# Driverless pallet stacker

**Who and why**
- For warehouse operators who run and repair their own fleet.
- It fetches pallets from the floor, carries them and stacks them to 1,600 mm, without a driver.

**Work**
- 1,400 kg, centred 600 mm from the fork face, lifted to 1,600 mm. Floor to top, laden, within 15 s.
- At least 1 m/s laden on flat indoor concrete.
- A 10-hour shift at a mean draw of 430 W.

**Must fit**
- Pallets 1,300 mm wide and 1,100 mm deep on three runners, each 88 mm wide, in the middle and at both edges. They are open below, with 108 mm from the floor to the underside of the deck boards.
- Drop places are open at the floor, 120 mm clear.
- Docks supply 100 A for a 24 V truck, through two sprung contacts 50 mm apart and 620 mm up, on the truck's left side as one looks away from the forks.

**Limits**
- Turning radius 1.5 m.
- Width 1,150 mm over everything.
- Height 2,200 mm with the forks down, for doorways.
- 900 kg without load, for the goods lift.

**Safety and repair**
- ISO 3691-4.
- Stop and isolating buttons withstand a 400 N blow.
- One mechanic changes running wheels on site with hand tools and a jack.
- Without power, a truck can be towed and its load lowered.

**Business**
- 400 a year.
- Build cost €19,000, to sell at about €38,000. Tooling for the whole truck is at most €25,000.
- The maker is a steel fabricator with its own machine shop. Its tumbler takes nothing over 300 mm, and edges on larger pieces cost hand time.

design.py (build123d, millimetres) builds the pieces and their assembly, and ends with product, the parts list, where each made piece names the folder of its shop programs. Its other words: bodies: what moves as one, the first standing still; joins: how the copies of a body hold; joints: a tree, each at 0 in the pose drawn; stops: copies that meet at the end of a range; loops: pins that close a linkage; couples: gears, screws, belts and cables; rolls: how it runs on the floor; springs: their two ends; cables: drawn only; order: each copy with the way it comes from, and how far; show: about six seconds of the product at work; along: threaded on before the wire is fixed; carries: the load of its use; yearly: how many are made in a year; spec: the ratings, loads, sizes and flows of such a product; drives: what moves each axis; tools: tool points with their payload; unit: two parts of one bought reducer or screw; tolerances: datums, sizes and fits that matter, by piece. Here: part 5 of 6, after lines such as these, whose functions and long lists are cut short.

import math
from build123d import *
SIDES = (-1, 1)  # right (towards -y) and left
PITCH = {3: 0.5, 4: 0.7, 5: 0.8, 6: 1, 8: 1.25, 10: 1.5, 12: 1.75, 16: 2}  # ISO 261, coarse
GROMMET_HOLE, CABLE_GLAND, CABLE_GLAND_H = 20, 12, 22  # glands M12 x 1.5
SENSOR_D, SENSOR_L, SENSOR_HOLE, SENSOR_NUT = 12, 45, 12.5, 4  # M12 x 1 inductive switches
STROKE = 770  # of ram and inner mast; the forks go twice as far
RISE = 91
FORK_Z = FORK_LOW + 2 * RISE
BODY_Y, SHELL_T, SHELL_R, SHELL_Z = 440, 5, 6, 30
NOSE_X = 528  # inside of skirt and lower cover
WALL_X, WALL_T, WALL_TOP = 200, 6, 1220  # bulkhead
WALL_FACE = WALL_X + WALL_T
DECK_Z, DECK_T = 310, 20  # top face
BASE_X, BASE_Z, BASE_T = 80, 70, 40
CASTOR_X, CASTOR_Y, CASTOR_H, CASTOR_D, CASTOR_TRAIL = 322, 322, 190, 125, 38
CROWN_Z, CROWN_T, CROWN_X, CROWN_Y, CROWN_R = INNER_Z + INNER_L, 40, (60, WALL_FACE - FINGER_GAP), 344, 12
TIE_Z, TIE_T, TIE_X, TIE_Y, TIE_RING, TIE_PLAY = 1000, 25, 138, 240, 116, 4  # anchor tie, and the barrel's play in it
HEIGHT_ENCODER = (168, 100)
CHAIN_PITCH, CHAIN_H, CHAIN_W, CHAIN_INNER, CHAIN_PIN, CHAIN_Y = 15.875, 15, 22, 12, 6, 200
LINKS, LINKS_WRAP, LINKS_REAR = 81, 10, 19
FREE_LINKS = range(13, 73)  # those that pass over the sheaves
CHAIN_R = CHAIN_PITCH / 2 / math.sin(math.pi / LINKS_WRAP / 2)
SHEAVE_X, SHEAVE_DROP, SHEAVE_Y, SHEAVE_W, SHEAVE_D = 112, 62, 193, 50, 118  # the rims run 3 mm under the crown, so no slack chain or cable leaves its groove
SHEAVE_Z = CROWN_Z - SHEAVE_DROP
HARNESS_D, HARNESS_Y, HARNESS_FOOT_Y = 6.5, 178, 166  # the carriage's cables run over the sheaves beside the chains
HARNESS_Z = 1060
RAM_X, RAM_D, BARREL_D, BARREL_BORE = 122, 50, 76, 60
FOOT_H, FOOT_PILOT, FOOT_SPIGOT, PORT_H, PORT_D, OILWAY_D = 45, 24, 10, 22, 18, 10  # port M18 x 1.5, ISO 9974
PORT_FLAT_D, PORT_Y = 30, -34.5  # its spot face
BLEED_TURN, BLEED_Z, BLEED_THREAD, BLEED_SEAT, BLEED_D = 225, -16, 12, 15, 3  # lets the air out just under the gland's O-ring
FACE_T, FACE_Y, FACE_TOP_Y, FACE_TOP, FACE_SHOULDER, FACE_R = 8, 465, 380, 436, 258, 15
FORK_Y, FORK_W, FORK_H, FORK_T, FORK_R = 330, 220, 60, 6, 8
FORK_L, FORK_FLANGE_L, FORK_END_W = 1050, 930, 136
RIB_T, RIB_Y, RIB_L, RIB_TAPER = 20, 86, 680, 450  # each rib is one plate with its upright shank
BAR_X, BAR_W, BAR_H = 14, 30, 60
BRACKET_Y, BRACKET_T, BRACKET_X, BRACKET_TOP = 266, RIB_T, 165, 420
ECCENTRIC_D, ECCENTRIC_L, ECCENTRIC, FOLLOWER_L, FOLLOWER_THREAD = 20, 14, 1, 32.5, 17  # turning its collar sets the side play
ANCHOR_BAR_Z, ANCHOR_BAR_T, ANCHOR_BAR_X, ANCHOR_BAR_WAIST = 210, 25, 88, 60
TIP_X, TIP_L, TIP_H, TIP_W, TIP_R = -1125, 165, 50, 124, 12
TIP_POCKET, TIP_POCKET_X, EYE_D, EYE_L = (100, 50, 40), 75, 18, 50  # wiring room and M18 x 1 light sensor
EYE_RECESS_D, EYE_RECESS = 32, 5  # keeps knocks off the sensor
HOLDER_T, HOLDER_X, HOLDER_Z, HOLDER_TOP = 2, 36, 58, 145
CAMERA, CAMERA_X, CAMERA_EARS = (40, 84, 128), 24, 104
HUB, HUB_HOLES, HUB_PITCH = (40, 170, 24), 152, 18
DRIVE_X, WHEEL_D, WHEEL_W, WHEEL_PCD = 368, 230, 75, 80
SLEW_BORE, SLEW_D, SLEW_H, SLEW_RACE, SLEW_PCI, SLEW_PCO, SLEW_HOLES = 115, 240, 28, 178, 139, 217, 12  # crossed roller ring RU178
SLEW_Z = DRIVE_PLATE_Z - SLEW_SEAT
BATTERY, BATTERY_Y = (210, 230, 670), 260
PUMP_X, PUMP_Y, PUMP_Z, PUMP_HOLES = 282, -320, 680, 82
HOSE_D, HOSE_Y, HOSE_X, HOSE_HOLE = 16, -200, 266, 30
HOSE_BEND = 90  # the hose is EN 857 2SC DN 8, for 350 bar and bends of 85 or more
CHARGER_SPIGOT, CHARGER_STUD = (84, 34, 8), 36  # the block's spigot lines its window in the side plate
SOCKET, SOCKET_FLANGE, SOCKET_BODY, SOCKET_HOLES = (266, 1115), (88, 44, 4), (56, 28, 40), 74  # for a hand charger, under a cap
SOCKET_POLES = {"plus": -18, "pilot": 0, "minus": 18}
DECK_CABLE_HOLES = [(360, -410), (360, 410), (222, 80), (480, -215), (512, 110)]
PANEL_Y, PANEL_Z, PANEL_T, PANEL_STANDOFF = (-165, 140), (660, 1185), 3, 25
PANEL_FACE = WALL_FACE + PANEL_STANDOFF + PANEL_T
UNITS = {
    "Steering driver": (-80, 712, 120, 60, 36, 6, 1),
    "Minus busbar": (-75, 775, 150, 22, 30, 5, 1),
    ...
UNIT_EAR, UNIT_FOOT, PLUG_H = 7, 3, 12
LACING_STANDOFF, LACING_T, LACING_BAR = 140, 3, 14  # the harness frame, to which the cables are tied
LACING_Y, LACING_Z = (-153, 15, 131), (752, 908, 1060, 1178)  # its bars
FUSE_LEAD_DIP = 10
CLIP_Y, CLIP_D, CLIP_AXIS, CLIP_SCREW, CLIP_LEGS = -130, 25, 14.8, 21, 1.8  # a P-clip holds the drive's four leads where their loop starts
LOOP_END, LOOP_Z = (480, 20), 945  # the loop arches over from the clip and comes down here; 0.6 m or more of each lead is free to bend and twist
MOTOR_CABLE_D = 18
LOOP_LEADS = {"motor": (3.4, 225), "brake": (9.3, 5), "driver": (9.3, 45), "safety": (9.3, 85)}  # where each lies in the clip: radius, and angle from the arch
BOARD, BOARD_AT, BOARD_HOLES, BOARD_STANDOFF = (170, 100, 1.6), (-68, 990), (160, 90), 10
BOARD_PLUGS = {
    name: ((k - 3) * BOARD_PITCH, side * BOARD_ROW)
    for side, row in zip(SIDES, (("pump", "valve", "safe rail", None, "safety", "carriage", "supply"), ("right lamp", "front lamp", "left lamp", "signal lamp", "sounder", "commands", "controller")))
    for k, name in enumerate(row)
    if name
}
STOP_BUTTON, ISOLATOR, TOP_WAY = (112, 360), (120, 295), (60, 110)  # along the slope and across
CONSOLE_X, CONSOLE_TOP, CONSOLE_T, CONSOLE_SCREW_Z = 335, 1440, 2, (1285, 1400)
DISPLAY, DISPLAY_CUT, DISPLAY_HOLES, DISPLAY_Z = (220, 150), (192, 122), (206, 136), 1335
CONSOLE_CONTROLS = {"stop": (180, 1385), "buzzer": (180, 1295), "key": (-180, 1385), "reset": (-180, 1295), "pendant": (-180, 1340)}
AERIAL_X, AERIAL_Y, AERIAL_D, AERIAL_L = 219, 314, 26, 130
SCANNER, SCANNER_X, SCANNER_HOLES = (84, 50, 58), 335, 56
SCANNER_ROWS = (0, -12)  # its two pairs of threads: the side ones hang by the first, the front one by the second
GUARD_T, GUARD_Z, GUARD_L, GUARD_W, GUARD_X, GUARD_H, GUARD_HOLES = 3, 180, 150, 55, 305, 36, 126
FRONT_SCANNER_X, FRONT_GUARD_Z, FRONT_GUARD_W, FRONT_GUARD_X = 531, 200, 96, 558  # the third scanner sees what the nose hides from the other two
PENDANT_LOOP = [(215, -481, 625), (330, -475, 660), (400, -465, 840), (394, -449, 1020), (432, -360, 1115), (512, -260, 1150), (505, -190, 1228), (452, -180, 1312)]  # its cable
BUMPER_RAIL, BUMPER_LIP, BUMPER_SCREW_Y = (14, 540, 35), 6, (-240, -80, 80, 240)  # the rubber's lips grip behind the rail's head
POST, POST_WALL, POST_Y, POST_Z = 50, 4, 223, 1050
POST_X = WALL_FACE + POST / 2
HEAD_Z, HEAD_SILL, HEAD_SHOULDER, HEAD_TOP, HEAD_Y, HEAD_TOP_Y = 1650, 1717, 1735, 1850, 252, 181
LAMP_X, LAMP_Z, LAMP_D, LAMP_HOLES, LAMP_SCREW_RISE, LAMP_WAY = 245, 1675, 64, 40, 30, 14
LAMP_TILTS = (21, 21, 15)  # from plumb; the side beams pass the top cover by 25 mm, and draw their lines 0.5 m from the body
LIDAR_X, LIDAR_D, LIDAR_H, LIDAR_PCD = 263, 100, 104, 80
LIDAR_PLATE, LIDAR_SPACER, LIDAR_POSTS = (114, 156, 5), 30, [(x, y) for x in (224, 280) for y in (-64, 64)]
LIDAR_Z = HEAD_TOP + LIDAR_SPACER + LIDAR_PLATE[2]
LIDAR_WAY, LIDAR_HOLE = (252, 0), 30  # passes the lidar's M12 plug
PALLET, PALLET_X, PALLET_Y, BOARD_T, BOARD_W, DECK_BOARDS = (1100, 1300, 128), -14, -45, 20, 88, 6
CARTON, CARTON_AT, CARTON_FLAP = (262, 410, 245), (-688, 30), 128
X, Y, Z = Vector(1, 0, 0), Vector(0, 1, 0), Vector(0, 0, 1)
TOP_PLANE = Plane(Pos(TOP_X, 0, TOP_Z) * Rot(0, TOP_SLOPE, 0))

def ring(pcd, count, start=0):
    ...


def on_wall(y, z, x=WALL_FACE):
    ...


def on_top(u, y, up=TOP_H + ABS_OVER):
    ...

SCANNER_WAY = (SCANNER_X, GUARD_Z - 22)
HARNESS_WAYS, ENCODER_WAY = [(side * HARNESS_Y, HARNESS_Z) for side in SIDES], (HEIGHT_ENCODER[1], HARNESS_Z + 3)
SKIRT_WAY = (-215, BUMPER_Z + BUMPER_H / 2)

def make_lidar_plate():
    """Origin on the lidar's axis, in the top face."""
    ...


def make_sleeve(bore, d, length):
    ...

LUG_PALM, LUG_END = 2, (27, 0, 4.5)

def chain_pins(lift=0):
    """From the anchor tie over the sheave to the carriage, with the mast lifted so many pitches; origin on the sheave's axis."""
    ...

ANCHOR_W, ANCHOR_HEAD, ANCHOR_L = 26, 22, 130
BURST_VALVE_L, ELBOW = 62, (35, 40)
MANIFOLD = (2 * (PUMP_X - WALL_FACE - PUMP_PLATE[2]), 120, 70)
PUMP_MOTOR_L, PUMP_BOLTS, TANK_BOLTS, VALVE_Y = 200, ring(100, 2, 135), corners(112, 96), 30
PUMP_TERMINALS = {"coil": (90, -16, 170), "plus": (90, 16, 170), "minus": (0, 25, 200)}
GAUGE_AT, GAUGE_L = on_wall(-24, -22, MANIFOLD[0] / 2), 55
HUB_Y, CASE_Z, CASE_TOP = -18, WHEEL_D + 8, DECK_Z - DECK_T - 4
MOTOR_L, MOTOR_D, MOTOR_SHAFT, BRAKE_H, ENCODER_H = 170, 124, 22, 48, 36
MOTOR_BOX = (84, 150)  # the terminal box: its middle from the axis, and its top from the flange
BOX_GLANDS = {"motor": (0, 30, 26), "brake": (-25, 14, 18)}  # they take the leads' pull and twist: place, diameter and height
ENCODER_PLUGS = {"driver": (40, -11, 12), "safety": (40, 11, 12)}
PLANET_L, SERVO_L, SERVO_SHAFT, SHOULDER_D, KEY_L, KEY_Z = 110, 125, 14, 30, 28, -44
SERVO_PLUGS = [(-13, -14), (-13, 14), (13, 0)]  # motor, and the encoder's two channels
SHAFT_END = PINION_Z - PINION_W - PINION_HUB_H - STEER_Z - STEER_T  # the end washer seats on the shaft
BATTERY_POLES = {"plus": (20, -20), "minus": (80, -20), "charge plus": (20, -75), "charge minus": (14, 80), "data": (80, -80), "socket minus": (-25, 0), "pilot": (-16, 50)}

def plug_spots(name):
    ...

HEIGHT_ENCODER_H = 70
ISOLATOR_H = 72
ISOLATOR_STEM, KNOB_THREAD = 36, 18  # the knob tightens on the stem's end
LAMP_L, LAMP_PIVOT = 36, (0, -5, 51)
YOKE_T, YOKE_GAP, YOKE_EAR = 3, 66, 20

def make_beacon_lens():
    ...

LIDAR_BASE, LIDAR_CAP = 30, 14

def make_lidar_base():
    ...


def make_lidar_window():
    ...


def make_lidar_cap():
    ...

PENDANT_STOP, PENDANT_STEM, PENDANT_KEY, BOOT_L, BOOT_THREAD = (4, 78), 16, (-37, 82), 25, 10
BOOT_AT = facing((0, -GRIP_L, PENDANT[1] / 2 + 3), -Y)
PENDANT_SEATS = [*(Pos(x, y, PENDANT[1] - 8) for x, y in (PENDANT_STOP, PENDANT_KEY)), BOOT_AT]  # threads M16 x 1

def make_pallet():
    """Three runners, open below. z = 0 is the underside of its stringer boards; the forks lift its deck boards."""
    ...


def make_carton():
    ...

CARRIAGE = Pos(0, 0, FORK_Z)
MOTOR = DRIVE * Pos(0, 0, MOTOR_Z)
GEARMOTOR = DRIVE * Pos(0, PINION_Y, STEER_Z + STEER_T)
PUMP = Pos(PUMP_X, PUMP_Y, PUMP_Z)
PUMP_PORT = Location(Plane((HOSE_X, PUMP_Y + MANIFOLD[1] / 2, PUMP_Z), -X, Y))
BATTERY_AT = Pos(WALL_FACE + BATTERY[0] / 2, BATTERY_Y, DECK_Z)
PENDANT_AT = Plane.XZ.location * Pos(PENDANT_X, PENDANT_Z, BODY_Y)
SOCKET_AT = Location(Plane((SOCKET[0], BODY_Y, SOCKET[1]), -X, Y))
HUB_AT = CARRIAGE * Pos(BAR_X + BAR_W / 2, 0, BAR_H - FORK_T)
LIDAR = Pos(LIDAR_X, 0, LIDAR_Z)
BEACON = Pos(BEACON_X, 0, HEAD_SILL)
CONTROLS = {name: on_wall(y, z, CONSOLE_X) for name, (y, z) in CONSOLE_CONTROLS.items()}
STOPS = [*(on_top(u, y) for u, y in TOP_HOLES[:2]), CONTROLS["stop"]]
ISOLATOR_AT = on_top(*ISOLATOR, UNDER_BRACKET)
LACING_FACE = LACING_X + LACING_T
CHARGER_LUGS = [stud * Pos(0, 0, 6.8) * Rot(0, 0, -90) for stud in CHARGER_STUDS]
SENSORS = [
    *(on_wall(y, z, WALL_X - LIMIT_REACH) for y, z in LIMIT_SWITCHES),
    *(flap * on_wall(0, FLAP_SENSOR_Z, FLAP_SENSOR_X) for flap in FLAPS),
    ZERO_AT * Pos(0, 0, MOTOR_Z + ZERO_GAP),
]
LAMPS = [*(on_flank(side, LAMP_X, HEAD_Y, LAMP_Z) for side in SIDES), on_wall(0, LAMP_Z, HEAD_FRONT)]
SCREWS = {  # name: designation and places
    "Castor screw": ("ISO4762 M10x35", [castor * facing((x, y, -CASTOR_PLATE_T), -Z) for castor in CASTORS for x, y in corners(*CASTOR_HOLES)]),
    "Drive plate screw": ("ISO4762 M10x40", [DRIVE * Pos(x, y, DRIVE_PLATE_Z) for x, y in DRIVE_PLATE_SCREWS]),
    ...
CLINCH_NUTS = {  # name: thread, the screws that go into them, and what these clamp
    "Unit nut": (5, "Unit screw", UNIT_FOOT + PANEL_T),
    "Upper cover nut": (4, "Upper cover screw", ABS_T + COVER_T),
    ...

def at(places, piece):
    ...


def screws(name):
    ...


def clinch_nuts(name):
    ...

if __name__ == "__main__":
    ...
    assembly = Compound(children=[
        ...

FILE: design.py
        BEACON * Pos(0, 0, 46) * make_beacon_lens(),  # Signal lamp lens-1
        *screws("Signal lamp screw"),  # Signal lamp screw
        *at([Pos(x, y, HEAD_TOP) for x, y in LIDAR_POSTS], make_sleeve(5.3, 12, LIDAR_SPACER)),  # Lidar spacer
        LIDAR * make_lidar_plate(),  # Lidar plate-1
        *screws("Lidar plate screw"),  # Lidar plate screw
        *clinch_nuts("Lidar nut"),  # Lidar nut
        LIDAR * make_lidar_base(),  # Lidar base-1
        LIDAR * Pos(0, 0, LIDAR_BASE) * make_lidar_window(),  # Lidar window-1
        LIDAR * Pos(0, 0, LIDAR_H - LIDAR_CAP) * make_lidar_cap(),  # Lidar cap-1
        *screws("Lidar screw"),  # Lidar screw
        *screws("Blanking screw"),  # Blanking screw
        CARRIAGE * Pos(PALLET_X - PALLET[0] / 2, PALLET_Y, -BOARD_T) * make_pallet(),  # Pallet-1
        CARRIAGE * Pos(*CARTON_AT, BOARD_T) * Rot(0, 0, -2) * make_carton(),  # Carton-1
    ])


S235, S355, DC01, C45, ALU = "mild steel S235", "structural steel S355", "steel DC01", "steel C45", "aluminium 6061-T6"
GREY, BLACK, ZINC, PLASTIC = "#43474c paint", "#1c1d1f paint", "zinc steel", "black plastic"
MADE = {  # material and finish: pieces
    (S235, GREY): ["Bulkhead", "Right side plate", "Left side plate", "Skirt", "Deck", "Castor stub", "Castor seat", "Post", "Post tie", "Carriage rim", "Flap holder", "Bridge foot", "Bridge post", "Head beam", "Head sill", "Head arch", "Head plate", "Right scanner guard", "Left scanner guard", "Front scanner guard", "Pendant cradle"],
    (S355, GREY): ["Leg cheek", "Leg plate", "Base tie", "Outer upright", "Right inner upright", "Left inner upright", "Lower tie", "Crown", "Sheave lug", "Anchor tie", "Barrel", "Cylinder foot", "Cylinder flange", "Carriage face", "Cross bar", "Roller bracket", "Side roller lug", "Anchor bar", "Fork", "Fork rib", "Mast stub", "Carriage stub", "Mast tie", "Heel block", "Nose cheek"],
    (DC01, GREY): ["Console back", "Lower cover", "Console", "Head hatch"],
    (S235, ZINC): ["Drive plate", "Steering plate", "Steering post", "Battery strap", "Battery clamp", "Pump plate"],
    (S355, ZINC): ["Right top bracket", "Left top bracket", "Rocker plate", "Turning block"],
    (DC01, ZINC): ["Flap"],
    (C45, "blackened steel"): ["Load axle", "Rocker pin", "Sheave pin", "Sheave", "Pinion"],
    ("alloy steel 42CrMo4", "blackened steel"): ["Steering gear"],
    (C45, "chrome"): ["Ram"],
    ("ductile iron", "blackened steel"): ["Gland"],
    ("phosphor bronze", "bronze"): ["Ram guide", "Wear plug"],
    ("galvanised steel DX51D", ZINC): ["Electronics plate", "Harness frame", "Castor shim"],
    ("spring steel", "steel"): ["Flap spring"],
    (ALU, "#1c1d1f anodised aluminium"): ["Fork tip", "Lidar plate"],
    ("ABS", "#43474c plastic"): ["Upper cover"],
    ("ABS", "#e0c21c plastic"): ["Top cover"],
    ("FR4", "green"): ["Distribution board"],
}


def thread(d, start, end, male=False, pitch=None):
    return {"male": male, "d": d, "pitch": pitch or PITCH[d], "from": list(start), "to": list(end)}


def unit(designation, *parts):
    """The pieces of one bought unit: (name, material, finish, grams, threads...)."""
    return {name: {"bought": designation, "material": material, "finish": finish, "grams": grams, **({"threads": threads} if threads else {})} for name, material, finish, grams, *threads in parts}


PANEL_THREAD = thread(22, (0, 0, -14), (0, 0, 0), True, 1.5)
PORT_THREAD = thread(PORT_D, (0, 0, -12), (0, 0, 0), True, 1.5)
STEM_THREAD = thread(PENDANT_STEM, (0, 0, -PENDANT_STEM), (0, 0, 0), True, 1)
MANIFOLD_THREADS = [
    *(thread(8, (-MANIFOLD[0] / 2, side * PUMP_HOLES / 2, 0), (16 - MANIFOLD[0] / 2, side * PUMP_HOLES / 2, 0)) for side in SIDES),
    *(thread(6, (x, y, side * MANIFOLD[2] / 2), (x, y, side * (MANIFOLD[2] / 2 - 14))) for side, spots in zip(SIDES, (TANK_BOLTS, PUMP_BOLTS)) for x, y in spots),
    thread(PORT_D, (HOSE_X - PUMP_X, MANIFOLD[1] / 2, 0), (HOSE_X - PUMP_X, MANIFOLD[1] / 2 - 16, 0), pitch=1.5),
    thread(20, (MANIFOLD[0] / 2, VALVE_Y, 0), (MANIFOLD[0] / 2 - 24, VALVE_Y, 0), pitch=1.5),
    thread(12, GAUGE_AT.position, GAUGE_AT.position - X * 14, pitch=1.5),
]
BOUGHT = {
    **{name: {"bought": standard} for name, (standard, _) in SCREWS.items()},
    **unit("motor tie bolt M6 x 210, socket head", ("Pump motor screw", "steel", ZINC, 48, thread(6, (0, 0, -210), (0, 0, -190), True))),
    **unit("set screw ISO 4026 M12 x 30 with nylon thread lock patch DIN 267-28", ("Plug screw", "steel", ZINC, 20, thread(12, (0, 0, -30), (0, 0, 0), True))),
    "Anchor nut": {"bought": "ISO4032 M16"},
    "Anchor jam nut": {"bought": "ISO4035 M16"},
    "Anchor washer": {"bought": "ISO7089 M16"},
    "Anchor clip": {"bought": "DIN6799 5"},
    "Flap clip": {"bought": "DIN6799 5"},
    "Tie dowel": {"bought": "ISO2338 10x40"},
    "Drive dowel": {"bought": "ISO2338 10x20"},
    "Crown dowel": {"bought": "ISO2338 6x24"},
    "Stud nut": {"bought": "ISO7040 M6"},
    "Side roller nut": {"bought": "ISO4035 M16x1.5"},
    "Side roller washer": {"bought": "ISO7089 M16"},
    "Spring seat stud": {"bought": "STUD M6x10"},
    "Contact nut": {"bought": "ISO4032 M8"},
    "Cable gland": {"bought": "GLAND M12"},
    **{name: {"bought": f"CLINCH M{d}"} for name, (d, *_) in CLINCH_NUTS.items()},
    "Flap washer": {"bought": "ISO7089 M6"},
    "Wheel bearing inner ring": {"bought": "BEARING 6204"},
    "Wheel bearing outer ring": {"bought": "BEARING 6204"},
    **unit("shaft circlip DIN 471 20 x 1.2", ("Axle circlip", "spring steel", "blackened steel", 1.3)),
    **unit("shaft circlip DIN 471 25 x 1.2", ("Sheave circlip", "spring steel", "blackened steel", 1.9)),
    **unit("shaft circlip DIN 471 35 x 1.5", ("Roller circlip", "spring steel", "blackened steel", 4)),
    **unit("bore circlip DIN 472 47 x 1.75, groove 49.5 x 1.85", ("Bore circlip", "spring steel", "blackened steel", 6.5)),
    **unit("opened split pin ISO1234 4 x 25, in 16 mm pin, zinc-plated steel", ("Anchor split pin", "mild steel", ZINC, 2.9)),
    **unit("weld stud ISO 13918 PT M6 x 12", ("Strap stud", "mild steel", "steel", 2.4, thread(6, (0, 0, 2), (0, 0, 12), True))),
    **unit("weld stud ISO 13918 PT M6 x 16", ("Pump stud", "mild steel", "steel", 3.1, thread(6, (0, 0, 2), (0, 0, 16), True))),
    **unit("large or penny washer M8, 30 x 1.5, zinc steel", ("Pinion washer", "mild steel", ZINC, 7.7)),
    **unit("large or penny washer ISO7093 M10, 30 x 2.5, zinc steel", ("Ram washer", "mild steel", ZINC, 12.2)),
    **unit("spherical washer and conical seat DIN 6319 C 21 and D 23.2, hardened", ("Spherical washer", "steel", "blackened steel", 23), ("Conical seat", "steel", "blackened steel", 31)),
    **unit("wrapped composite bush 20 x 23 x 15", ("Rocker bush", "mild steel strip with sintered bronze and PTFE lining", "tin-plated steel", 11.4)),
    **unit("spacer sleeve 10.5 x 22 x 28", ("Stop sleeve", "steel", ZINC, 64)),
    **unit("grooved pin with head 6 x 60", ("Flap pin", "steel", ZINC, 15)),
    **unit("round head grooved pin ISO 8746 3 x 6", ("Plate rivet", "steel", ZINC, 0.5)),
    **unit("rating plate 120 x 80 x 1 with four holes", ("Rating plate", "aluminium", "aluminium", 26)),
    **unit("self-adhesive trim strip 8 x 4", ("Console rim", "PVC", "#e0c21c plastic", 30)),
    **unit("shim ring 20 x 28 x 1, steel, DIN 988", ("Wheel spacer", "steel", "steel", 2.4)),
    **unit("spacer ring 25 x 32 x 5.5", ("Sheave spacer", "steel", ZINC, 13)),
    **unit("spacer sleeve 25 x 32 x 19.5", ("Sheave sleeve", "steel", ZINC, 47)),
    **unit("spacer sleeve 6.4 x 12 x 25", ("Panel spacer", "steel", ZINC, 16)),
    **unit("spacer sleeve 5.3 x 12 x 30", ("Lidar spacer", "aluminium", "black anodised aluminium", 7)),
    **unit("hexagon standoff M3 x 10, male and female", ("Board standoff", "brass", "brass", 2, thread(3, (0, 0, -6), (0, 0, 0), True), thread(3, (0, 0, BOARD_STANDOFF), (0, 0, BOARD_STANDOFF - 7)))),
    **unit("hexagon standoff M6 x 140, male and female", ("Harness standoff", "steel", ZINC, 94, thread(6, (0, 0, -12), (0, 0, 0), True), thread(6, (0, 0, LACING_STANDOFF), (0, 0, LACING_STANDOFF - 13)))),
    **unit("cushioned loop clamp for a 25 mm bundle, long legs, M5", ("Cable clip", "steel", ZINC, 12)),
    **unit("bare ring terminal 25 mm2, M8", ("Cable lug", "copper, tinned", "tin", 6.6)),
    **unit("parallel key DIN 6885 A 6 x 6 x 28", ("Pinion key", C45, "steel", 7.5)),
    **unit("eye screw M6 x 10", *((name, "steel", ZINC, 14, thread(6, (0, 0, -10), (0, 0, 0), True)) for name in ("Wire eye", "Harness eye"))),
    **unit("extension spring 1.2 x 10, 70 long free, 0.7 N/mm, with loops", ("Harness spring", "spring steel", ZINC, 12)),
    **unit("cable grip for 6.5 mm, with an eye", ("Harness grip", "PA6", PLASTIC, 5)),
    **unit("sensor lock nut M12 x 1", ("Switch nut", "brass", "nickel", 4, thread(SENSOR_D, (0, 0, 0), (0, 0, SENSOR_NUT), pitch=1))),
    **unit("panel nut M22 x 1.5", ("Panel nut", "brass", "nickel", 8, thread(22, (0, 0, 0), (0, 0, 5), pitch=1.5))),
    **unit("push-in grommet 14 x 8 for a 6 mm wall", ("Lamp grommet", "rubber EPDM", "black rubber", 1.5)),
    **unit("push-in grommet 20 x 14 for a 6 mm wall", ("Grommet", "rubber EPDM", "black rubber", 3)),
    **unit("push-in grommet 20 x 14 for a 5 mm wall", ("Side grommet", "rubber EPDM", "black rubber", 3)),
    **unit("push-in grommet 20 x 14 for a 3 mm wall", ("Sheet grommet", "rubber EPDM", "black rubber", 2)),
    **unit("push-in grommet 30 x 24 for a 3 mm wall", ("Lidar grommet", "rubber EPDM", "black rubber", 4)),
    **unit("push-in grommet 30 x 24 for a 6 mm wall", ("Hose grommet", "rubber NBR", "black rubber", 5)),
    **unit("polyurethane load wheel 78 x 70 on a steel core, seats for 6204, 700 kg", ("Load wheel", "steel", "#8a2a1c plastic", 1130)),
    **unit(
        "sprung swivel castor 125 x 50 polyurethane, height 190, 400 kg on its stop; springs 4.5 x 24, 81 long free, 63 N/mm",
        ("Castor plate", "steel", ZINC, 1500),
        ("Castor fork", "steel", ZINC, 1250),
        ("Castor arm", "steel", ZINC, 700),
        ("Castor spring", "spring steel", "blackened steel", 84),
        ("Castor wheel", "polyurethane on cast iron", "#8a2a1c plastic", 1500),
    ),
    **unit("crossed roller slewing bearing RU178, 115 x 240 x 28, sealed, static 135 kN", ("Slewing outer ring", "bearing steel", "ground steel", 3970), ("Slewing inner ring", "bearing steel", "ground steel", 2830)),
    **unit(
        "helical and spiral bevel wheel gearbox 24:1, 350 N m, in oil, wheel load 1120 kg",
        ("Gearbox housing", "ductile iron", "#2b2d30 paint", 16500, *(thread(8, (x, y, SLEW_Z), (x, y, SLEW_Z - 18)) for x, y in ring(SLEW_PCI, SLEW_HOLES))),
        ("Gearbox input", "steel", "ground steel", 550),
        ("Gearbox layshaft", "steel", "ground steel", 2100),
        ("Gearbox output", "steel", "ground steel", 3300, *(thread(10, (x, y, -HUB_Y), (x, y, 32)) for x, y in ring(WHEEL_PCD, 5))),
        ("Gearbox bearing cup", "bearing steel", "ground steel", 106),
        ("Gearbox bearing cone", "bearing steel", "ground steel", 214),
        ("Gearbox seal", "rubber NBR", "black rubber", 12),
    ),
    **unit("drive wheel 230 x 75, polyurethane on cast iron, 1120 kg", ("Drive wheel", "cast iron", "#2b2d30 paint", 5600), ("Drive tyre", "polyurethane", "#8a2a1c plastic", 1150)),
    **unit(
        "servo motor 24 V 1500 W, 5 N m at 3000 rpm, 130 flange, with 16 N m, 30 W spring brake with hand release, and two-channel safety encoder",
        ("Traction motor case", "aluminium", BLACK, 2400),
        ("Traction motor stator", "steel and copper", "copper", 4600),
        ("Traction motor rotor", "steel", "ground steel", 2900),
        ("Traction brake", "steel", ZINC, 2350),
        ("Traction brake disc", "aluminium with linings", BLACK, 255),
        ("Traction encoder", "aluminium", "aluminium", 200),
    ),
    **unit(
        "planetary servo gearmotor 24 V 400 W, 1.27 N m at 3000 rpm, 40:1, size 90 output for 3.9 kN radial, with two-channel absolute encoder",
        ("Steering gearbox", "steel", "aluminium", 2200),
        ("Steering gearbox output", "steel", "ground steel", 1100, thread(8, (0, 0, SHAFT_END), (0, 0, SHAFT_END + 19))),
        ("Steering motor case", "aluminium", BLACK, 1100),
        ("Steering motor rotor", "steel", "ground steel", 350),
    ),
    **unit("mast roller bearing 35 x 89.6 x 26, sealed, 46 kN", ("Roller inner ring", "bearing steel", "ground steel", 240), ("Roller", "bearing steel", "ground steel", 780)),
    **unit("cam follower KRE35 with eccentric collar 20, stud M16 x 1.5", ("Side roller stud", "bearing steel", "blackened steel", 112, thread(16, (0, 0, -FOLLOWER_L), (0, 0, FOLLOWER_THREAD - FOLLOWER_L), True, 1.5)), ("Side roller", "bearing steel", "ground steel", 70)),
    **unit("double row cylindrical roller bearing SL04 5005-PP, 25 x 47 x 30, sealed, static 65 kN", ("Sheave bearing inner ring", "bearing steel", "ground steel", 70), ("Sheave bearing outer ring", "bearing steel", "ground steel", 170)),
    **unit("leaf chain LH1044, 81 pitches, 67 kN", ("Inner link", "alloy steel", "#2a2b2d steel", 28), ("Outer link", "alloy steel", "#2a2b2d steel", 36)),
    **unit("chain anchor bolt M16 for LH1044, with split pin hole", ("Chain anchor", "alloy steel", "blackened steel", 250, thread(16, (0, 0, -ANCHOR_L), (0, 0, -ANCHOR_HEAD), True))),
    **unit("grooved anchor pin 6 x 29, hardened", ("Anchor pin", "alloy steel", "steel", 8)),
    **unit("rod seal 50 x 60 x 7", ("Rod seal", "polyurethane rubber", "blue rubber", 6)),
    **unit("rod wiper 50 x 58 x 5/8", ("Wiper", "polyurethane rubber", "blue rubber", 4)),
    "Gland O-ring": {"bought": "ORING 55x3"},
    **unit("back-up ring 55.2 x 60 x 1.4, split", ("Back-up ring", "PTFE", "white plastic", 1.3)),
    **unit("bleed screw M6 with cone seat, 350 bar", ("Bleed screw", "steel", ZINC, 5, thread(6, (0, 0, 2 - BLEED_THREAD), (0, 0, 2), True))),
    **unit("hose burst valve M18 x 1.5, 20 l/min, 350 bar", ("Burst valve", "steel", ZINC, 160, PORT_THREAD)),
    **unit("adjustable hose elbow M18 x 1.5, 315 bar", ("Hose elbow", "steel", ZINC, 170, PORT_THREAD)),
    **unit("manifold with gear pump 2.7 cm3, 7 l/min, check valve and relief valve at 200 bar", ("Pump manifold", "aluminium", "aluminium", 4800, *MANIFOLD_THREADS)),
    **unit("DC pump motor 24 V 3000 W with starter solenoid", ("Pump motor", "steel", BLACK, 12500)),
    **unit("oil tank 2.9 l with breather, filled", ("Oil tank", "steel", BLACK, 3700)),
    **unit("proportional lowering valve 24 V 22 W, normally shut, with hand override, M20 x 1.5 cartridge", ("Lowering valve", "steel", PLASTIC, 450, thread(20, (0, 0, -20), (0, 0, 0), True, 1.5))),
    **unit("pressure sensor 250 bar, 24 V, M12 x 1.5", ("Pressure sensor", "stainless steel 304", "steel", 70, thread(12, (0, 0, -12), (0, 0, 0), True, 1.5))),
    **unit("LiFePO4 battery 24 V 180 Ah in a steel case, with protection board, thermistors, charge counter, wake-up pilot and CAN", ("Battery", "steel", "#23262a paint", 58000)),
    **unit("charging connector 100 A, two poles", ("Charging block", "PA6-GF30", PLASTIC, 235), *((name, "copper", "copper", 170, thread(8, (0, 0, -CHARGER_STUD), (0, 0, -12), True)) for name in ("Plus contact", "Minus contact"))),
    **unit("panel socket for a hand charger, 125 A, two finger-safe poles and a pilot, with cap", ("Charging socket", "PA6-GF30", PLASTIC, 150)),
    **unit("servo driver 24 V 25 A, 70 A peak, CANopen, with safe torque off", ("Steering driver", "aluminium", "black anodised aluminium", 400)),
    **unit("servo driver 24 V 80 A, 220 A peak, CANopen, with safe torque off", ("Traction driver", "aluminium", "black anodised aluminium", 1400)),
    **unit("isolated DC converter 24 V to 24 V 15 A, with key input and off delay, 0.2 W when off", ("Converter", "aluminium", "aluminium", 700)),
    **unit("DC contactor 24 V 250 A with mirror contact", ("Contactor", "PBT-GF30", PLASTIC, 650)),
    **unit("fuse 250 A in a covered holder", ("Main fuse", "PBT-GF30", PLASTIC, 160)),
    **unit("fuses 50 A, 25 A and 5 A in a covered holder", ("Branch fuses", "PBT-GF30", PLASTIC, 120)),
    **unit("covered busbar 500 A with five studs", ("Minus busbar", "copper", PLASTIC, 380)),
    **unit("precharge relay 24 V with resistor 10 ohm 50 W", ("Precharge relay", "aluminium", "aluminium", 130)),
    **unit("DC contactor 24 V 150 A, normally open", ("Charge contactor", "PBT-GF30", PLASTIC, 380)),
    **unit("fuse 125 A in a covered holder", ("Charge fuse", "PBT-GF30", PLASTIC, 140)),
    **unit("safety controller 24 V, two channels, with speed monitor and outputs for safe torque off, contactors and brake", ("Safety controller", "PC", "yellow plastic", 700)),
    **unit("navigation and vehicle controller 24 V 30 W, CAN, Ethernet and I/O", ("Vehicle controller", "aluminium", "aluminium", 950)),
    **unit("roaming WLAN client, powered over Ethernet", ("Radio", "aluminium", "blue paint", 250)),
    **unit("inductive switch M12 x 1, 24 V, range 4 mm", ("Inductive switch", "brass", "nickel", 28, thread(SENSOR_D, (0, 0, 0), (0, 0, SENSOR_L), True, 1))),
    **unit("photoelectric sensor M18 x 1, 24 V", ("Tip sensor", "PBT", PLASTIC, 30, thread(EYE_D, (0, 0, -EYE_L), (0, 0, 0), True, 1))),
    **unit("draw-wire encoder 1250 mm, two channels", ("Height encoder", "aluminium", "aluminium", 420)),
    **unit("sensor hub 24 V with seven M12 sockets", ("Sensor hub", "PA6-GF30", PLASTIC, 220)),
    **unit("3D pallet camera 24 V 8 W in a guard housing", ("Pallet camera", "aluminium", BLACK, 700)),
    **unit("safety laser scanner 24 V 4 W, 270 degrees", ("Scanner", "aluminium", "#2b2d30 paint", 300, *(thread(5, (side * SCANNER_HOLES / 2, row, 0), (side * SCANNER_HOLES / 2, row, -12)) for side in SIDES for row in SCANNER_ROWS)), ("Scanner window", "PC", PLASTIC, 60)),
    **unit(
        "hollow safety edge 50 x 85 on its rail, 8.2 kilohm; switches in 6 mm, 52 mm overtravel",
        ("Bumper", "rubber EPDM", "black rubber", 1300),
        ("Bumper rail", "aluminium", "aluminium", 330, *(thread(6, (0, y, 0), (BUMPER_RAIL[0], y, 0)) for y in BUMPER_SCREW_Y)),
    ),
    **unit("mushroom stop switch 22 mm, latching, two positive-opening contacts, with lead", ("Stop button", "PA6", PLASTIC, 42, PANEL_THREAD), ("Stop button head", "PA6", "red plastic", 14)),
    **unit("battery isolator 250 A, pull to close", ("Isolator", "PA6-GF30", PLASTIC, 480, thread(22, (0, 0, 0), (0, 0, 14), True, 1.5), thread(10, (0, 0, 16), (0, 0, ISOLATOR_STEM), True))),
    **unit("mushroom knob 48 mm with M10 brass bush", ("Isolator knob", "PA6", "red plastic", 25, thread(10, (0, 0, 0), (0, 0, KNOB_THREAD)))),
    **unit("touch display 7 inch, 24 V 6 W", ("Display", "PC-ABS", PLASTIC, 600)),
    **unit("panel sounder 22 mm, 24 V", ("Sounder", "PA6", PLASTIC, 30, PANEL_THREAD)),
    **unit("key switch 22 mm, 1 NO", ("Key switch", "brass", "chrome", 70, PANEL_THREAD)),
    **unit("push button 22 mm, 1 NO", ("Reset button", "PA6", "blue plastic", 35, PANEL_THREAD)),
    **unit("circular panel socket 22 mm, 8 poles, with plug", ("Pendant socket", "PA6", PLASTIC, 30, PANEL_THREAD)),
    **unit("WLAN rod aerial with M8 stud and lead", ("Aerial", "ASA", "white plastic", 50, thread(8, (0, 0, 0), (0, 0, 12), True))),
    **unit(
        "driving pendant 24 V with stop button and magnet back",
        ("Pendant case", "ABS", "#1f6b43 plastic", 480, *(thread(PENDANT_STEM, seat.position, (seat * Pos(0, 0, -PENDANT_STEM)).position, pitch=1) for seat in PENDANT_SEATS)),
        ("Pendant bezel", "TPE", "#dca032 plastic", 30),
        ("Pendant panel", "PC", PLASTIC, 40),
        ("Pendant key", "brass", "chrome", 30, STEM_THREAD),
        ("Pendant boot", "PA6", PLASTIC, 6, thread(PENDANT_STEM, (0, 0, -BOOT_THREAD), (0, 0, 0), True, 1)),
        ("Pendant stop button", "PA6", "red plastic", 14, STEM_THREAD),
    ),
    **unit(
        "LED floor line lamp 24 V 12 W, red, in a tilting yoke",
        ("Lamp yoke", "steel", BLACK, 150),
        ("Line lamp", "aluminium", BLACK, 250, *(thread(5, (side * YOKE_GAP / 2, 0, 0), (side * (YOKE_GAP / 2 - 12), 0, 0)) for side in SIDES)),
        ("Line lamp lens", "PC", "#ff1e3c plastic", 40),
    ),
    **unit("LED signal lamp 24 V 3 W on a foot", ("Signal lamp stem", "aluminium", "aluminium", 80), ("Signal lamp lens", "PC", "#2fe08a plastic", 60)),
    **unit("3D navigation lidar 24 V 12 W, 16 lines", ("Lidar base", "aluminium", "aluminium", 420, *(thread(4, (x, y, 0), (x, y, 10)) for x, y in ring(LIDAR_PCD, 3))), ("Lidar window", "PC", PLASTIC, 480), ("Lidar cap", "aluminium", "aluminium", 100)),
    "Pallet": {"bought": "three-runner pallet 1100 x 1300", "material": "pine", "finish": "pine", "grams": 14000, "prop": True},
    "Carton": {"bought": "open fruit carton 410 x 260 x 245", "material": "card", "finish": "#e2561c paint", "grams": 450, "prop": True},
}
PIECES = {name: {"folder": name.lower().replace(" ", "_"), "material": material, "finish": finish} for (material, finish), names in MADE.items() for name in names} | BOUGHT
for clip in ("Axle circlip", "Sheave circlip", "Bore circlip", "Roller circlip", "Anchor clip", "Flap clip", "Back-up ring"):
    PIECES[clip]["flexible"] = True
PIECES["Anchor split pin"]["set"] = True  # its legs are bent apart after fitting


def plug(name, k):
    y, z, _, _, depth, *_ = UNITS[name]
    u, v = plug_spots(name)[k]
    return Vector(PANEL_FACE + depth + PLUG_H, y + u, z + v)


def terminal(name):
    u, v = BOARD_PLUGS[name]
    return Vector(PANEL_FACE + BOARD_STANDOFF + BOARD[2], BOARD_AT[0] + u, BOARD_AT[1] + v)


def out(socket, lane):
    """From a socket on the electronics plate straight out to a cable's own lane."""
    return [socket, (lane, socket.Y, socket.Z)]


def cable(d, *path, finish="black rubber", bend=4, wide=()):
    """A run through corner points, rounded to so many diameters where there is room; wide corners take all the room. A body's name holds for the points after it."""
    body, spots = "frame", []
    for item in path:
        if isinstance(item, str):
            body = item
        else:
            spots.append((body, Vector(item)))
    legs = [b - a for (_, a), (_, b) in zip(spots, spots[1:])]
    room = [leg.length / (1 if k in (0, len(legs) - 1) else 2) - 0.5 for k, leg in enumerate(legs)]
    through = [(*spots[0], legs[0])]
    for k, (body, corner) in enumerate(spots[1:-1]):
        before, after = legs[k].normalized(), legs[k + 1].normalized()
        cut = min(min(room[k : k + 2]) - 4 if corner in wide else bend * d * math.tan(math.radians(before.get_angle(after)) / 2), room[k], room[k + 1])
        through += [(body, corner - before * cut, before), (body, corner + after * cut, after)] if cut > 1 else [(body, corner, after)]
    through.append((*spots[-1], legs[-1]))
    return {"d": d, "finish": finish, "through": [[body, [round(v, 1) for v in point], [round(v, 3) for v in way.normalized()]] for body, point, way in through]}


def jumper(d, start, end, lane, finish="black rubber"):
    return cable(d, *out(start, lane), *out(end, lane)[::-1], finish=finish)


def rise(point, height):
    return [Vector(point), Vector(point) + Z * height]


def pole(name, height):
    return rise((BATTERY_AT * Pos(*BATTERY_POLES[name], BATTERY[2] + 16)).position, height)


def from_main_fuse(k, lane):
    """These leads are always live, and dip clear under the harness frame's bar."""
    socket, corner = out(plug("Main fuse", k), lane)
    return [socket, Vector(corner) - Z * FUSE_LEAD_DIP]


def isolator_stud(side):
    return [(ISOLATOR_AT * Pos(0, side * 24, -ISOLATOR_H - PLUG_H - drop)).position for drop in (0, 60)]


def loop(name):
    """One lead's corners in the drive's loop: up through the clip, and over the arch."""
    offset, angle = LOOP_LEADS[name]
    along, across = ring(2 * offset, 1, angle)[0]
    clip = Vector(LACING_FACE + CLIP_AXIS, CLIP_Y)
    span = Vector(LOOP_END) - clip
    arch, radius = Plane(origin=clip, x_dir=span, z_dir=Z), span.length / 2 - along
    return [arch.from_local_coords((u, across, LOOP_Z + radius)) for u in (along, span.length - along)]


def to_drive(name, d, start, *end, finish):
    """From the electronics plate through the loop to the steered drive, in torsion cable for 180 degrees a metre."""
    arch = loop(name)
    foot = (arch[0].X, arch[0].Y, LACING_Z[1] - LACING_BAR - 4 * d)
    return cable(d, *start, foot, *arch, "steering", *((MOTOR * Pos(point)).position for point in end), finish=finish, wide=arch)


def to_motor(name, d, *start):
    y, _, height = BOX_GLANDS[name]
    return to_drive(name, d, start, (MOTOR_BOX[0], y, MOTOR_BOX[1] + height), finish=ORANGE)


def to_encoder(name, *start):
    end = Vector(ENCODER_PLUGS[name]) + Z * (MOTOR_L + BRAKE_H)
    return to_drive(name, 6, start, end + X * 35, end, finish=SIGNAL)


def servo_plug(k, height):
    return rise((GEARMOTOR * Pos(*SERVO_PLUGS[k], PLANET_L + SERVO_L + PLUG_H)).position, height)[::-1]

def up_post(side, dy, dx, top):
    """Clear of the mast tie's screws, and up inside a post."""
    x, y, low = POST_X + 14, side * (POST_Y + dy), POST_Z - 22
    return [(x + 60, y, low), (x, y, low), (x, y, POST_Z + 150), (POST_X + dx, y, CROWN_Z - 100), (POST_X + dx, y, top)]


def up_console(side, dx, dy, top):
    x, y, low = on_top(TOP_WAY[0], 0).position.X + dx, side * TOP_WAY[1] + dy, PANEL_Z[1] + 18 + 1.5 * dx
    return [(x + 75, y, low), (x, y, low), (x, y, top)]


def to_control(name, side, dx, dy):
    y, z = CONSOLE_CONTROLS[name]
    way = up_console(side, dx, dy, z)
    return [*way, (way[-1][0], y, z), (CONSOLE_X - 47, y, z)]


def harness(side, start):
    """Through the bulkhead, in a slack bow to its spring's grip, over a sheave and down to the hub on the carriage."""
    y, foot, rear, front, top = side * HARNESS_Y, side * HARNESS_FOOT_Y, SHEAVE_X + CHAIN_R, SHEAVE_X - CHAIN_R, SHEAVE_Z + CHAIN_R
    return cable(
        HARNESS_D, *start, (start[1][0], y, HARNESS_Z), (WALL_FACE + CABLE_GLAND_H, y, HARNESS_Z), (rear, y, HARNESS_Z),
        "mast", (rear, y, top), (front, y, top),
        "carriage", (front, foot, FORK_Z + ANCHOR_BAR_Z + 75), (front, foot, FORK_Z + HOLDER_TOP + 15), *hub(side, 70)[::-1],
        bend=8,
    )


def hub(k, height):
    return rise((HUB_AT * Pos(0, k * HUB_PITCH, HUB[2] + PLUG_H)).position, height)


def to_fork_tip(side):
    """Behind the cross bar and along the slot between the fork's flange and its rib."""
    x, y, low = BAR_X + BAR_W + 14, side * (BRACKET_Y - RIB_T - 4), FORK_Z - 35
    eye = FORK_Z - FORK_T - TIP_H / 2
    return cable(4, "carriage", *hub(3 * side, 18), (x, side * 100, FORK_Z + 104), (x, y, FORK_Z + 104), (x, y, low), (90 - FORK_FLANGE_L, y, low), (40 - FORK_FLANGE_L, side * FORK_Y, eye), (TIP_X + EYE_RECESS + EYE_L, side * FORK_Y, eye))


def to_scanner(side, top):
    (x, z), (hole_x, hole_y) = SCANNER_WAY, DECK_CABLE_HOLES[side > 0]
    y = side * (BODY_Y - 10)
    return [(hole_x, hole_y, top), (hole_x, hole_y, CASTOR_H + 70), (x + 60, y - side * 30, CASTOR_H + 25), (x + 60, y - side * 30, z), (x, y - side * 12, z), (x, side * (BODY_Y + (GUARD_W - SCANNER[1]) / 2), z)]


def to_front_scanner():
    """Along the skirt into the scanner's end, outside the sweep of the wheel gearbox."""
    x, end, z = FRONT_SCANNER_X - 11, SCANNER[0] / 2, FRONT_GUARD_Z - 22
    return [(*DECK_CABLE_HOLES[4], 700), (*DECK_CABLE_HOLES[4], z), (x, end + 12, z), (x, end, z)]


def to_stop(side):
    return [(STOPS[side > 0] * Pos(0, 0, -depth)).position for depth in (90, 47)]


def to_aerial(side):
    x, y, inner, over, foot = WALL_X - 6, side * AERIAL_Y, side * (POST_Y - POST), WALL_TOP + 12, CROWN_Z - AERIAL_L
    return [(WALL_FACE + 30, inner, over), (x, inner, over), (x, y, over), (x, y, foot - 45), (AERIAL_X, y, foot - 20), (AERIAL_X, y, foot)]


def hose():
    """Down through the deck, in a bow to the bulkhead's grommet, and round into the burst valve."""
    x, y, z, over_corners = RAM_X + HOSE_BEND, HOSE_Y + HOSE_BEND, PORT_Z + HOSE_BEND, 2 * HOSE_BEND / math.cos(math.pi / 12)
    down = [*rise((PUMP_PORT * Pos(0, -ELBOW[1], ELBOW[0])).position, -70), (HOSE_X, HOSE_Y, DECK_Z + 80), (HOSE_X, HOSE_Y, DECK_Z - 2 * DECK_T)]
    bow = [(x + u, HOSE_Y, z - v) for u, v in ring(over_corners, 12, -15)[:4]]
    turn = [(x - u, y + v, PORT_Z) for u, v in ring(over_corners, 12, -75)[:3]]
    return cable(HOSE_D, *down, *bow, *turn, (RAM_X, PORT_Y - BURST_VALVE_L, PORT_Z), bend=HOSE_BEND / HOSE_D)


def from_charger(k, top):
    start = (CHARGER_LUGS[k] * Pos(LUG_END)).position
    return [start, (start.X, start.Y, top)]


def from_socket(name, length):
    return [(SOCKET_AT * Pos(SOCKET_POLES[name], 0, -SOCKET_BODY[2] - run)).position for run in (0, length)]


RED, ORANGE, SIGNAL = "red rubber", "orange rubber", "grey rubber"
SAFETY, CONTROLLER, TRACTION, STEERING, BUSBAR = "Safety controller", "Vehicle controller", "Traction driver", "Steering driver", "Minus busbar"
PUMP_POLES = {name: (PUMP * Pos(x, y, MANIFOLD[2] / 2 + z + 14)).position for name, (x, y, z) in PUMP_TERMINALS.items()}
SENSOR_ENDS = [(sensor * Pos(0, 0, SENSOR_L)).position for sensor in SENSORS]
LAMP_LEADS = [(lamp * Pos(0, 0, LAMP_PIVOT[2] + (LAMP_PIVOT[1] * math.sin(a) - LAMP_D / 2) / math.cos(a))).position for lamp, a in zip(LAMPS, map(math.radians, LAMP_TILTS))]
PORT_Z = BASE_Z + PORT_H

# Rails
#   Battery rail, 24 V, 250 A: battery, main fuse, isolator, contactor; then traction driver (80 A, 220 A peak) and the pump's
#     solenoid (156 A) on 35 mm2, and by a 50 A fuse the steering driver (25 A, 70 A peak) on 10 mm2. The returns meet on the busbar.
#     The controller keeps the sum under 250 A: while the pump runs, the truck only creeps.
#   Precharge, 24 V, 2.4 A: by a 5 A fuse, relay and resistor to the drivers' capacitors, before the contactor closes.
#   Control rail, 24 V, 15 A, of which 9.7 A are drawn at most: converter, fed by a 25 A fuse ahead of the contactor, to the
#     distribution board, which has a fuse in a holder for each consumer. The safety controller draws 3.4 A with brake, scanners,
#     contactor and the drivers' logic, and has 6.3 A. The key switches the converter, which tells the vehicle controller and goes
#     off when that has shut down: a parked truck draws 0.2 W.
#   Safe rail, 24 V, 3 A: from the safety controller's relay back to the board, for the lowering valve and the pump's solenoid.
#   Charging, 29 V, 100 A, 25 mm2: contact plate, charge contactor, 125 A fuse, the battery's charging poles. The plates are dead
#     until the truck stands at its dock and the battery asks for charge. The hand charger's socket joins between that contactor and
#     the fuse, and needs nothing on the truck alive: its pilot wakes the battery's protection board, and bars driving.
#     Without power, two screws release the brake, a bar turns the drive and a knob opens the lowering valve.
# Traction motor: traction driver. Its brake: safety controller. Steering motor: steering driver.
#   Each motor's encoder has one lead to its driver and one to the safety controller, which also reads steering zero and lift height,
#   and from these picks the scanners' fields and the highest speed.
# Three stop buttons, the pendant with its own, three scanners, bumper and reset: safety controller. One lead to each driver carries
#   its logic supply and both channels of safe torque off. A scanner brakes the truck by its motor, then takes the torque off and
#   drops the brake; a stop button or the bumper also drops the contactor and the safe rail.
# Pump solenoid, lowering valve, lamps and sounder: the board's transistors, set by the vehicle controller.
# Lift limits: safety controller, which passes them on. The upper one stops the pump; after the lower one the valve stays open
#   until mast and forks lie on their stops. Above it, under half the empty carriage's pressure means slack chains, and shuts the valve.
# Lidar, display, radio, pressure sensor and the battery's CAN: vehicle controller.
# Camera, flap switches and fork tip sensors: the carriage's hub, by a supply and a data cable over the sheaves. There is no fan.
# Leads that pass a gland have plugs that are screwed on after threading.
# The cables are tied to the harness frame, and beyond it to adhesive mounts on the walls; ties and mounts are left out
CABLES = [
    cable(11, *pole("plus", 85), (430, 130, 1081), *from_main_fuse(1, 430)[::-1], finish=RED),
    cable(11, *from_main_fuse(0, 406), (406, 115, 1050), (406, ISOLATOR[1] - 24, 1085), *isolator_stud(-1)[::-1], finish=RED),
    cable(11, *isolator_stud(1), (418, ISOLATOR[1] + 24, 1070), (418, 110, 1030), *out(plug("Contactor", 3), 418)[::-1], finish=RED),
    jumper(11, plug("Contactor", 0), plug(TRACTION, 3), 346, RED),
    cable(11, *out(plug("Contactor", 1), 412), (412, -170, 1000), *rise(PUMP_POLES["plus"], 101)[::-1], finish=RED),
    cable(11, *pole("minus", 60), (394, 120, 1056), *out(plug(BUSBAR, 4), 394)[::-1]),
    cable(11, *out(plug(BUSBAR, 0), 364), (364, -200, 1005), *rise(PUMP_POLES["minus"], 76)[::-1]),
    jumper(11, plug(BUSBAR, 3), plug(TRACTION, 4), 340),
    jumper(6, plug("Contactor", 4), plug("Branch fuses", 0), 352, RED),
    jumper(6, plug("Branch fuses", 1), plug(STEERING, 5), 352, RED),
    jumper(6, plug(BUSBAR, 1), plug(STEERING, 4), 370),
    jumper(4, plug("Contactor", 2), plug("Branch fuses", 4), 370, RED),
    jumper(4, plug("Branch fuses", 3), plug("Converter", 4), 370, RED),
    jumper(4, plug(BUSBAR, 2), plug("Converter", 0), 358),
    jumper(4, plug("Branch fuses", 2), plug("Precharge relay", 1), 370, RED),
    jumper(4, plug("Precharge relay", 0), plug(TRACTION, 7), 334, RED),
    jumper(6, plug("Converter", 2), terminal("supply"), 358),
    # Charging
    cable(9, *from_charger(0, 1060), (400, 395, 1060), (400, 200, 1112), *out(plug("Charge contactor", 2), 400)[::-1], finish=RED),
    jumper(9, plug("Charge contactor", 0), plug("Charge fuse", 2), 382, RED),
    cable(9, *out(plug("Charge fuse", 0), 340), (340, 125, 1120), *pole("charge plus", 124)[::-1], finish=RED),
    cable(9, *from_charger(1, 1040), *pole("charge minus", 44)[::-1]),
    cable(9, *from_socket("plus", 30), (275, 300, 1075), (275, 215, 1075), (312, 150, 1110), *out(plug("Charge fuse", 1), 312)[::-1], finish=RED),
    cable(9, *from_socket("minus", 30), *pole("socket minus", 40)[::-1]),
    cable(4, *from_socket("pilot", 25), *pole("pilot", 34)[::-1], finish=SIGNAL),
    jumper(4, plug(SAFETY, 19), plug("Charge contactor", 1), 382),
    cable(5, *out(plug(CONTROLLER, 10), 346), (346, 125, 1040), *pole("data", 36)[::-1], finish=SIGNAL),
    # Drives
    to_motor("motor", MOTOR_CABLE_D, plug(TRACTION, 0)),
    to_motor("brake", 5, *out(plug(SAFETY, 0), 352), (352, -30, 885)),
    to_encoder("driver", *out(plug(TRACTION, 2), 376)),
    to_encoder("safety", *out(plug(SAFETY, 5), 340), (340, -50, 890)),
    cable(9, *out(plug(STEERING, 0), PANEL_FACE + 65), *servo_plug(0, 68), finish=ORANGE),
    cable(6, *out(plug(STEERING, 1), PANEL_FACE + 75), *servo_plug(1, 68), finish=SIGNAL),
    cable(6, *out(plug(SAFETY, 6), 352), (352, -120, 790), *servo_plug(2, 70), finish=SIGNAL),
    jumper(5, plug(SAFETY, 1), plug(TRACTION, 6), 346, SIGNAL),
    cable(5, *out(plug(SAFETY, 2), 364), (364, 15, 900), *out(plug(STEERING, 3), 364)[::-1], finish=SIGNAL),
    jumper(5, plug(CONTROLLER, 1), plug(TRACTION, 5), 364, SIGNAL),
    jumper(5, plug(CONTROLLER, 2), plug(STEERING, 2), 322, SIGNAL),
    cable(4, *out(terminal("pump"), 358), (358, -180, 965), (350, -250, 1015), *rise(PUMP_POLES["coil"], 116)[::-1]),
    cable(5, *out(terminal("valve"), 316), (358, -200, 880), *rise((PUMP * on_wall(VALVE_Y, 40, MANIFOLD[0] / 2 + 26)).position, 45)[::-1]),
    cable(4, *out(plug(CONTROLLER, 0), 382), (382, -200, 930), (435, -300, 780), *((PUMP * GAUGE_AT * Pos(0, 0, GAUGE_L + z)).position for z in (30, 0)), finish=SIGNAL),
    hose(),  # with crimped ends, not a cable
    # Controllers
    jumper(5, terminal("controller"), plug(CONTROLLER, 3), 370),
    jumper(6, terminal("commands"), plug(CONTROLLER, 4), 364, SIGNAL),
    jumper(5, terminal("safety"), plug(SAFETY, 12), 382),
    jumper(5, terminal("safe rail"), plug(SAFETY, 4), 382),
    jumper(4, plug(SAFETY, 3), plug("Contactor", 5), 370),
    jumper(4, plug(SAFETY, 7), plug("Precharge relay", 2), 382),
    jumper(5, plug(SAFETY, 20), plug(CONTROLLER, 5), 370, SIGNAL),
    jumper(5, plug("Radio", 1), plug(CONTROLLER, 11), 364, SIGNAL),
    *(cable(3, *out(plug("Radio", k), 296), (296, side * 140, WALL_TOP - 45), *to_aerial(side)) for k, side in ((0, -1), (2, 1))),
    # Stop circuit
    cable(5, *out(plug(SAFETY, 21), 364), (364, -150, 1140), (330, -280, 1150), *to_stop(-1), finish=SIGNAL),
    cable(5, *out(plug(SAFETY, 23), 382), (382, 150, 1130), (345, STOP_BUTTON[1] + 10, 1125), *to_stop(1), finish=SIGNAL),
    cable(4, *out(plug(SAFETY, 22), 364), (364, 90, 1170), *to_control("stop", 1, -5, 4), finish=SIGNAL),
    cable(4, *out(plug(SAFETY, 16), 370), (370, -100, 1170), *to_control("reset", -1, 5, -4), finish=SIGNAL),
    cable(5, *out(plug(SAFETY, 17), 406), (406, -80, 1190), *to_control("pendant", -1, 0, 6), finish=SIGNAL),
    cable(5, *out(plug(SAFETY, 13), 370), (370, -160, 1040), *to_scanner(-1, 1040), finish=SIGNAL),
    cable(5, *out(plug(SAFETY, 15), 370), (366, 128, 1045), (400, 390, 1035), *to_scanner(1, 1000), finish=SIGNAL),
    cable(5, *out(plug(SAFETY, 10), 382), (382, 90, 800), *to_front_scanner(), finish=SIGNAL),
    cable(4, *out(plug(SAFETY, 9), 388), (388, -140, 800), (*DECK_CABLE_HOLES[3], 700), (*DECK_CABLE_HOLES[3], SKIRT_WAY[1]), (NOSE_X + SHELL_T, *SKIRT_WAY), finish=SIGNAL),
    cable(4, *out(plug(SAFETY, 11), 388), (388, 122, 680), (*DECK_CABLE_HOLES[2], 620), (*DECK_CABLE_HOLES[2], 220), SENSOR_ENDS[0] + X * 24, SENSOR_ENDS[0], finish=SIGNAL),
    cable(4, *out(plug(SAFETY, 14), 382), (382, -60, 985), (262, -255, SENSOR_ENDS[1].Z), *out(SENSOR_ENDS[1], 262)[::-1], finish=SIGNAL),
    cable(9, (PENDANT_AT * BOOT_AT).position, *PENDANT_LOOP, *((CONTROLS["pendant"] * Pos(0, 0, z)).position for z in (75, 12))),
    # Sensors, console and lamps
    cable(4, *out(plug(SAFETY, 8), 370), (370, -110, 780), (436, -135, 700), (436, -135, 480), *rise(SENSOR_ENDS[4], 22)[::-1], finish=SIGNAL),
    cable(5, *out(plug(SAFETY, 18), 370), (370, *ENCODER_WAY), (HEIGHT_ENCODER[0] + 25, *ENCODER_WAY), finish=SIGNAL),
    cable(1, (*HEIGHT_ENCODER, TIE_Z + TIE_T + HEIGHT_ENCODER_H + 8), "mast", (*HEIGHT_ENCODER, CROWN_Z - 20.5), finish="steel"),  # the encoder's measuring wire, not a cable
    cable(6, *out(plug(CONTROLLER, 9), 370), (370, 50, 1180), *up_console(1, 0, -6, DISPLAY_Z), (242, 50, DISPLAY_Z), (CONSOLE_X - 34, 50, DISPLAY_Z), finish=SIGNAL),
    cable(4, *out(plug("Converter", 1), 316), (316, 15, 780), (316, 15, 1150), *to_control("key", -1, -5, -4), finish=SIGNAL),
    cable(4, *out(plug("Converter", 3), 328), (328, 22, 760), (328, 22, 1100), *out(plug(CONTROLLER, 8), 328)[::-1], finish=SIGNAL),
    cable(4, *out(terminal("sounder"), 358), (358, 100, 1165), *to_control("buzzer", 1, 5, 4)),
    cable(6, *out(plug(CONTROLLER, 6), 370), *up_post(-1, -8, -6, HEAD_Z + 30), (*LIDAR_WAY, HEAD_Z + 30), (*LIDAR_WAY, LIDAR_Z), finish=SIGNAL),
    cable(4, *out(terminal("right lamp"), 382), *up_post(-1, 8, 8, LAMP_Z), LAMP_LEADS[0]),
    cable(4, *out(terminal("left lamp"), 334), (334, -60, 1052), (334, 120, 1052), *up_post(1, 8, 8, LAMP_Z), LAMP_LEADS[1]),
    cable(4, *out(terminal("front lamp"), 370), *up_post(-1, 0, 6, HEAD_Z + 22), (300, -200, LAMP_Z), (300, 0, LAMP_Z), LAMP_LEADS[2]),
    cable(4, *out(terminal("signal lamp"), 358), (358, 120, 1015), *up_post(1, -4, -6, HEAD_Z + 32), *rise(BEACON.position, -35)[::-1]),
    # Carriage
    harness(-1, out(plug(CONTROLLER, 7), 368)),
    harness(1, [*out(terminal("carriage"), 388), (388, 60, 1075)]),
    cable(6, "carriage", *hub(0, 40), (CAMERA_X, 0, FORK_Z + ANCHOR_BAR_Z - 40), (CAMERA_X, 0, FORK_Z + FACE_TOP)),
    *(cable(4, "carriage", *out(end, end.X + 22), *hub(2 * side, 44)[::-1]) for side, end in zip(SIDES, SENSOR_ENDS[2:4])),
    *(to_fork_tip(side) for side in SIDES),
]


def of(name, *numbers):
    """Copies by their numbers; without numbers the only one, or all screws or clinch nuts of that name."""
    screw = CLINCH_NUTS[name][1] if name in CLINCH_NUTS else name
    return [f"{name}-{k}" for k in numbers or range(1, len(SCREWS[screw][1]) + 1 if screw in SCREWS else 2)]


def each(names, *numbers):
    return [copy for name in names.split(", ") for copy in of(name, *numbers)]


def joined(how, first, second):
    """Joins two lists of copies pair by pair; the shorter one is spread evenly over the longer."""
    count = max(len(first), len(second))
    return [[first[k * len(first) // count], second[k * len(second) // count], how] for k in range(count)]


def hinge(name, on, place, **more):
    """About a place's z axis; it moves the body of the same name."""
    return {"name": name, "type": "hinge", "on": on, "moves": name, "at": list(place.position), "axis": [round(v, 6) for v in place.z_axis.direction], **more}


def put(copies, way, travel):
    return {"put": copies, "from": [round(v, 6) for v in way], "travel": travel}


def lead(copies, *moves):
    return {"put": copies, "path": [list(move) for move in moves]}


def along(name, places, travel, way=1, numbers=None):
    """Copies that go in along their own z axis, those of one direction in one step."""
    steps = {}
    for k in numbers or range(1, len(places) + 1):
        steps.setdefault(tuple(round(v * way, 6) + 0 for v in places[k - 1].z_axis.direction), []).append(f"{name}-{k}")
    return [put(copies, direction, travel) for direction, copies in steps.items()]


def links(*numbers):
    """Those links of both chains, counted from the anchor tie."""
    return [f"Inner link-{(k + 1) // 2 + side * (LINKS + 1) // 2}" if k % 2 else f"Outer link-{k // 2 + side * (LINKS // 2)}" for k in numbers for side in (0, 1)]


def chain_bends(lift):
    pins = chain_pins(lift)
    return {f"link {k}": (pins[k - 1] - pins[k - 2]).get_angle(pins[k] - pins[k - 1]) for k in FREE_LINKS}


def hoist(start, end, seconds):
    drawn, way = chain_bends(0), 1 if end > start else -1
    heights = [k / 2 for k in range(2 * start, 2 * end + way, way)]
    poses = [{"lift": round(k * CHAIN_PITCH, 2), **{name: round(bend - drawn[name], 2) for name, bend in chain_bends(k).items()}} for k in heights]
    return [{"move": dict(now.items() - before.items()), "seconds": round(seconds / len(poses), 3), "steady": True} for before, now in zip(poses, poses[1:])]


def drive_in(name, *numbers):
    standard, places = SCREWS[name]
    return along(name, places, int(standard.split("x")[1]) + 5, numbers=numbers)


def clinched(name, *numbers):
    """The nuts for those screws, pressed in from behind."""
    return along(name, SCREWS[CLINCH_NUTS[name][1]][1], 8, -1, numbers)


def group(name, first, *steps):
    return {"group": name, "steps": [{"put": first}, *steps]}


TWO, FOUR, EIGHT, LAST_FOUR = (1, 2), (1, 2, 3, 4), range(1, 9), (5, 6, 7, 8)
LIFT_RANGE = [-RISE, STROKE - RISE]
SLOPE, NORMAL = TOP_PLANE.x_dir, TOP_PLANE.z_dir

BODIES = {
    "frame": ["Bulkhead-1"],
    "mast": [
        *each("Right inner upright, Left inner upright, Lower tie, Crown, Crown screw, Lug screw, Plug screw, Wire eye, Ram, Ram guide, Guide screw, Spherical washer, Conical seat, Ram washer, Ram screw"),
        *each("Mast stub, Wear plug, Roller inner ring, Roller circlip, Sheave lug", *FOUR),
        *each("Sheave pin, Sheave circlip, Sheave bearing inner ring, Sheave spacer, Sheave sleeve, Crown dowel", *TWO),
    ],
    "carriage": [
        *each("Carriage face, Carriage rim, Cross bar, Anchor bar, Tip screw, Sensor hub, Hub screw, Pallet camera, Camera screw, Pallet, Carton"),
        *each("Roller bracket, Heel block, Fork rib, Fork, Fork tip, Tip sensor, Flap holder, Flap pin, Flap clip, Flap spring", *TWO),
        *each("Carriage stub, Side roller lug, Side roller stud, Side roller washer, Side roller nut, Nose cheek, Flap washer", *FOUR),
        *each("Roller inner ring, Roller circlip, Anchor nut", *LAST_FOUR),
        *each("Chain anchor, Anchor washer, Anchor jam nut, Anchor split pin, Anchor pin, Anchor clip", 3, 4),
        *of("Cable gland", 8, 9, 10),
        *of("Inductive switch", 3, 4),
        *of("Switch nut", *LAST_FOUR),
        *links(*range(FREE_LINKS.stop, LINKS + 1)),
    ],
    "steering": [
        *each("Slewing inner ring, Steering gear, Gear screw, Stop sleeve, Stop screw, Gearbox housing, Gearbox seal, Motor screw, Turning block, Turning block screw"),
        *each("Traction motor case, Traction motor stator, Traction brake, Traction encoder"),
        *of("Gearbox bearing cup", *TWO),
    ],
    "traction": [*each("Gearbox output, Drive wheel, Drive tyre, Wheel screw"), *of("Gearbox bearing cone", *TWO)],
    "layshaft": of("Gearbox layshaft"),
    "traction rotor": each("Traction motor rotor, Gearbox input, Traction brake disc"),
    "pinion": each("Pinion, Pinion key, Pinion washer, Pinion screw, Steering gearbox output"),
    "steering rotor": of("Steering motor rotor"),
    **{f"sheave {k}": each("Sheave, Sheave bearing outer ring, Bore circlip", k) for k in TWO},
    **{f"roller {k}": of("Roller", k) for k in EIGHT},
    **{f"side roller {k}": of("Side roller", k) for k in FOUR},
    **{f"rocker {k}": [*each("Rocker plate, Load axle", 2 * k - 1, 2 * k), *each("Wheel bearing inner ring, Wheel spacer", *range(4 * k - 3, 4 * k + 1))] for k in TWO},
    **{f"load wheel {k}": [*of("Load wheel", k), *of("Wheel bearing outer ring", 2 * k - 1, 2 * k)] for k in FOUR},
    **{f"castor {k}": [*of("Castor fork", k), *of("Castor spring", 2 * k - 1, 2 * k)] for k in TWO},
    **{f"castor arm {k}": of("Castor arm", k) for k in TWO},
    **{f"castor wheel {k}": of("Castor wheel", k) for k in TWO},
    **{f"flap {k}": each("Flap, Spring seat stud", k) for k in TWO},
    **{f"link {k}": links(k) for k in FREE_LINKS},
}

SIDE_PLATES, INNER_UPRIGHTS = each("Right side plate, Left side plate"), each("Right inner upright, Left inner upright")
TOP_BRACKETS, STUDS = each("Right top bracket, Left top bracket"), each("Strap stud, Pump stud", *FOUR)
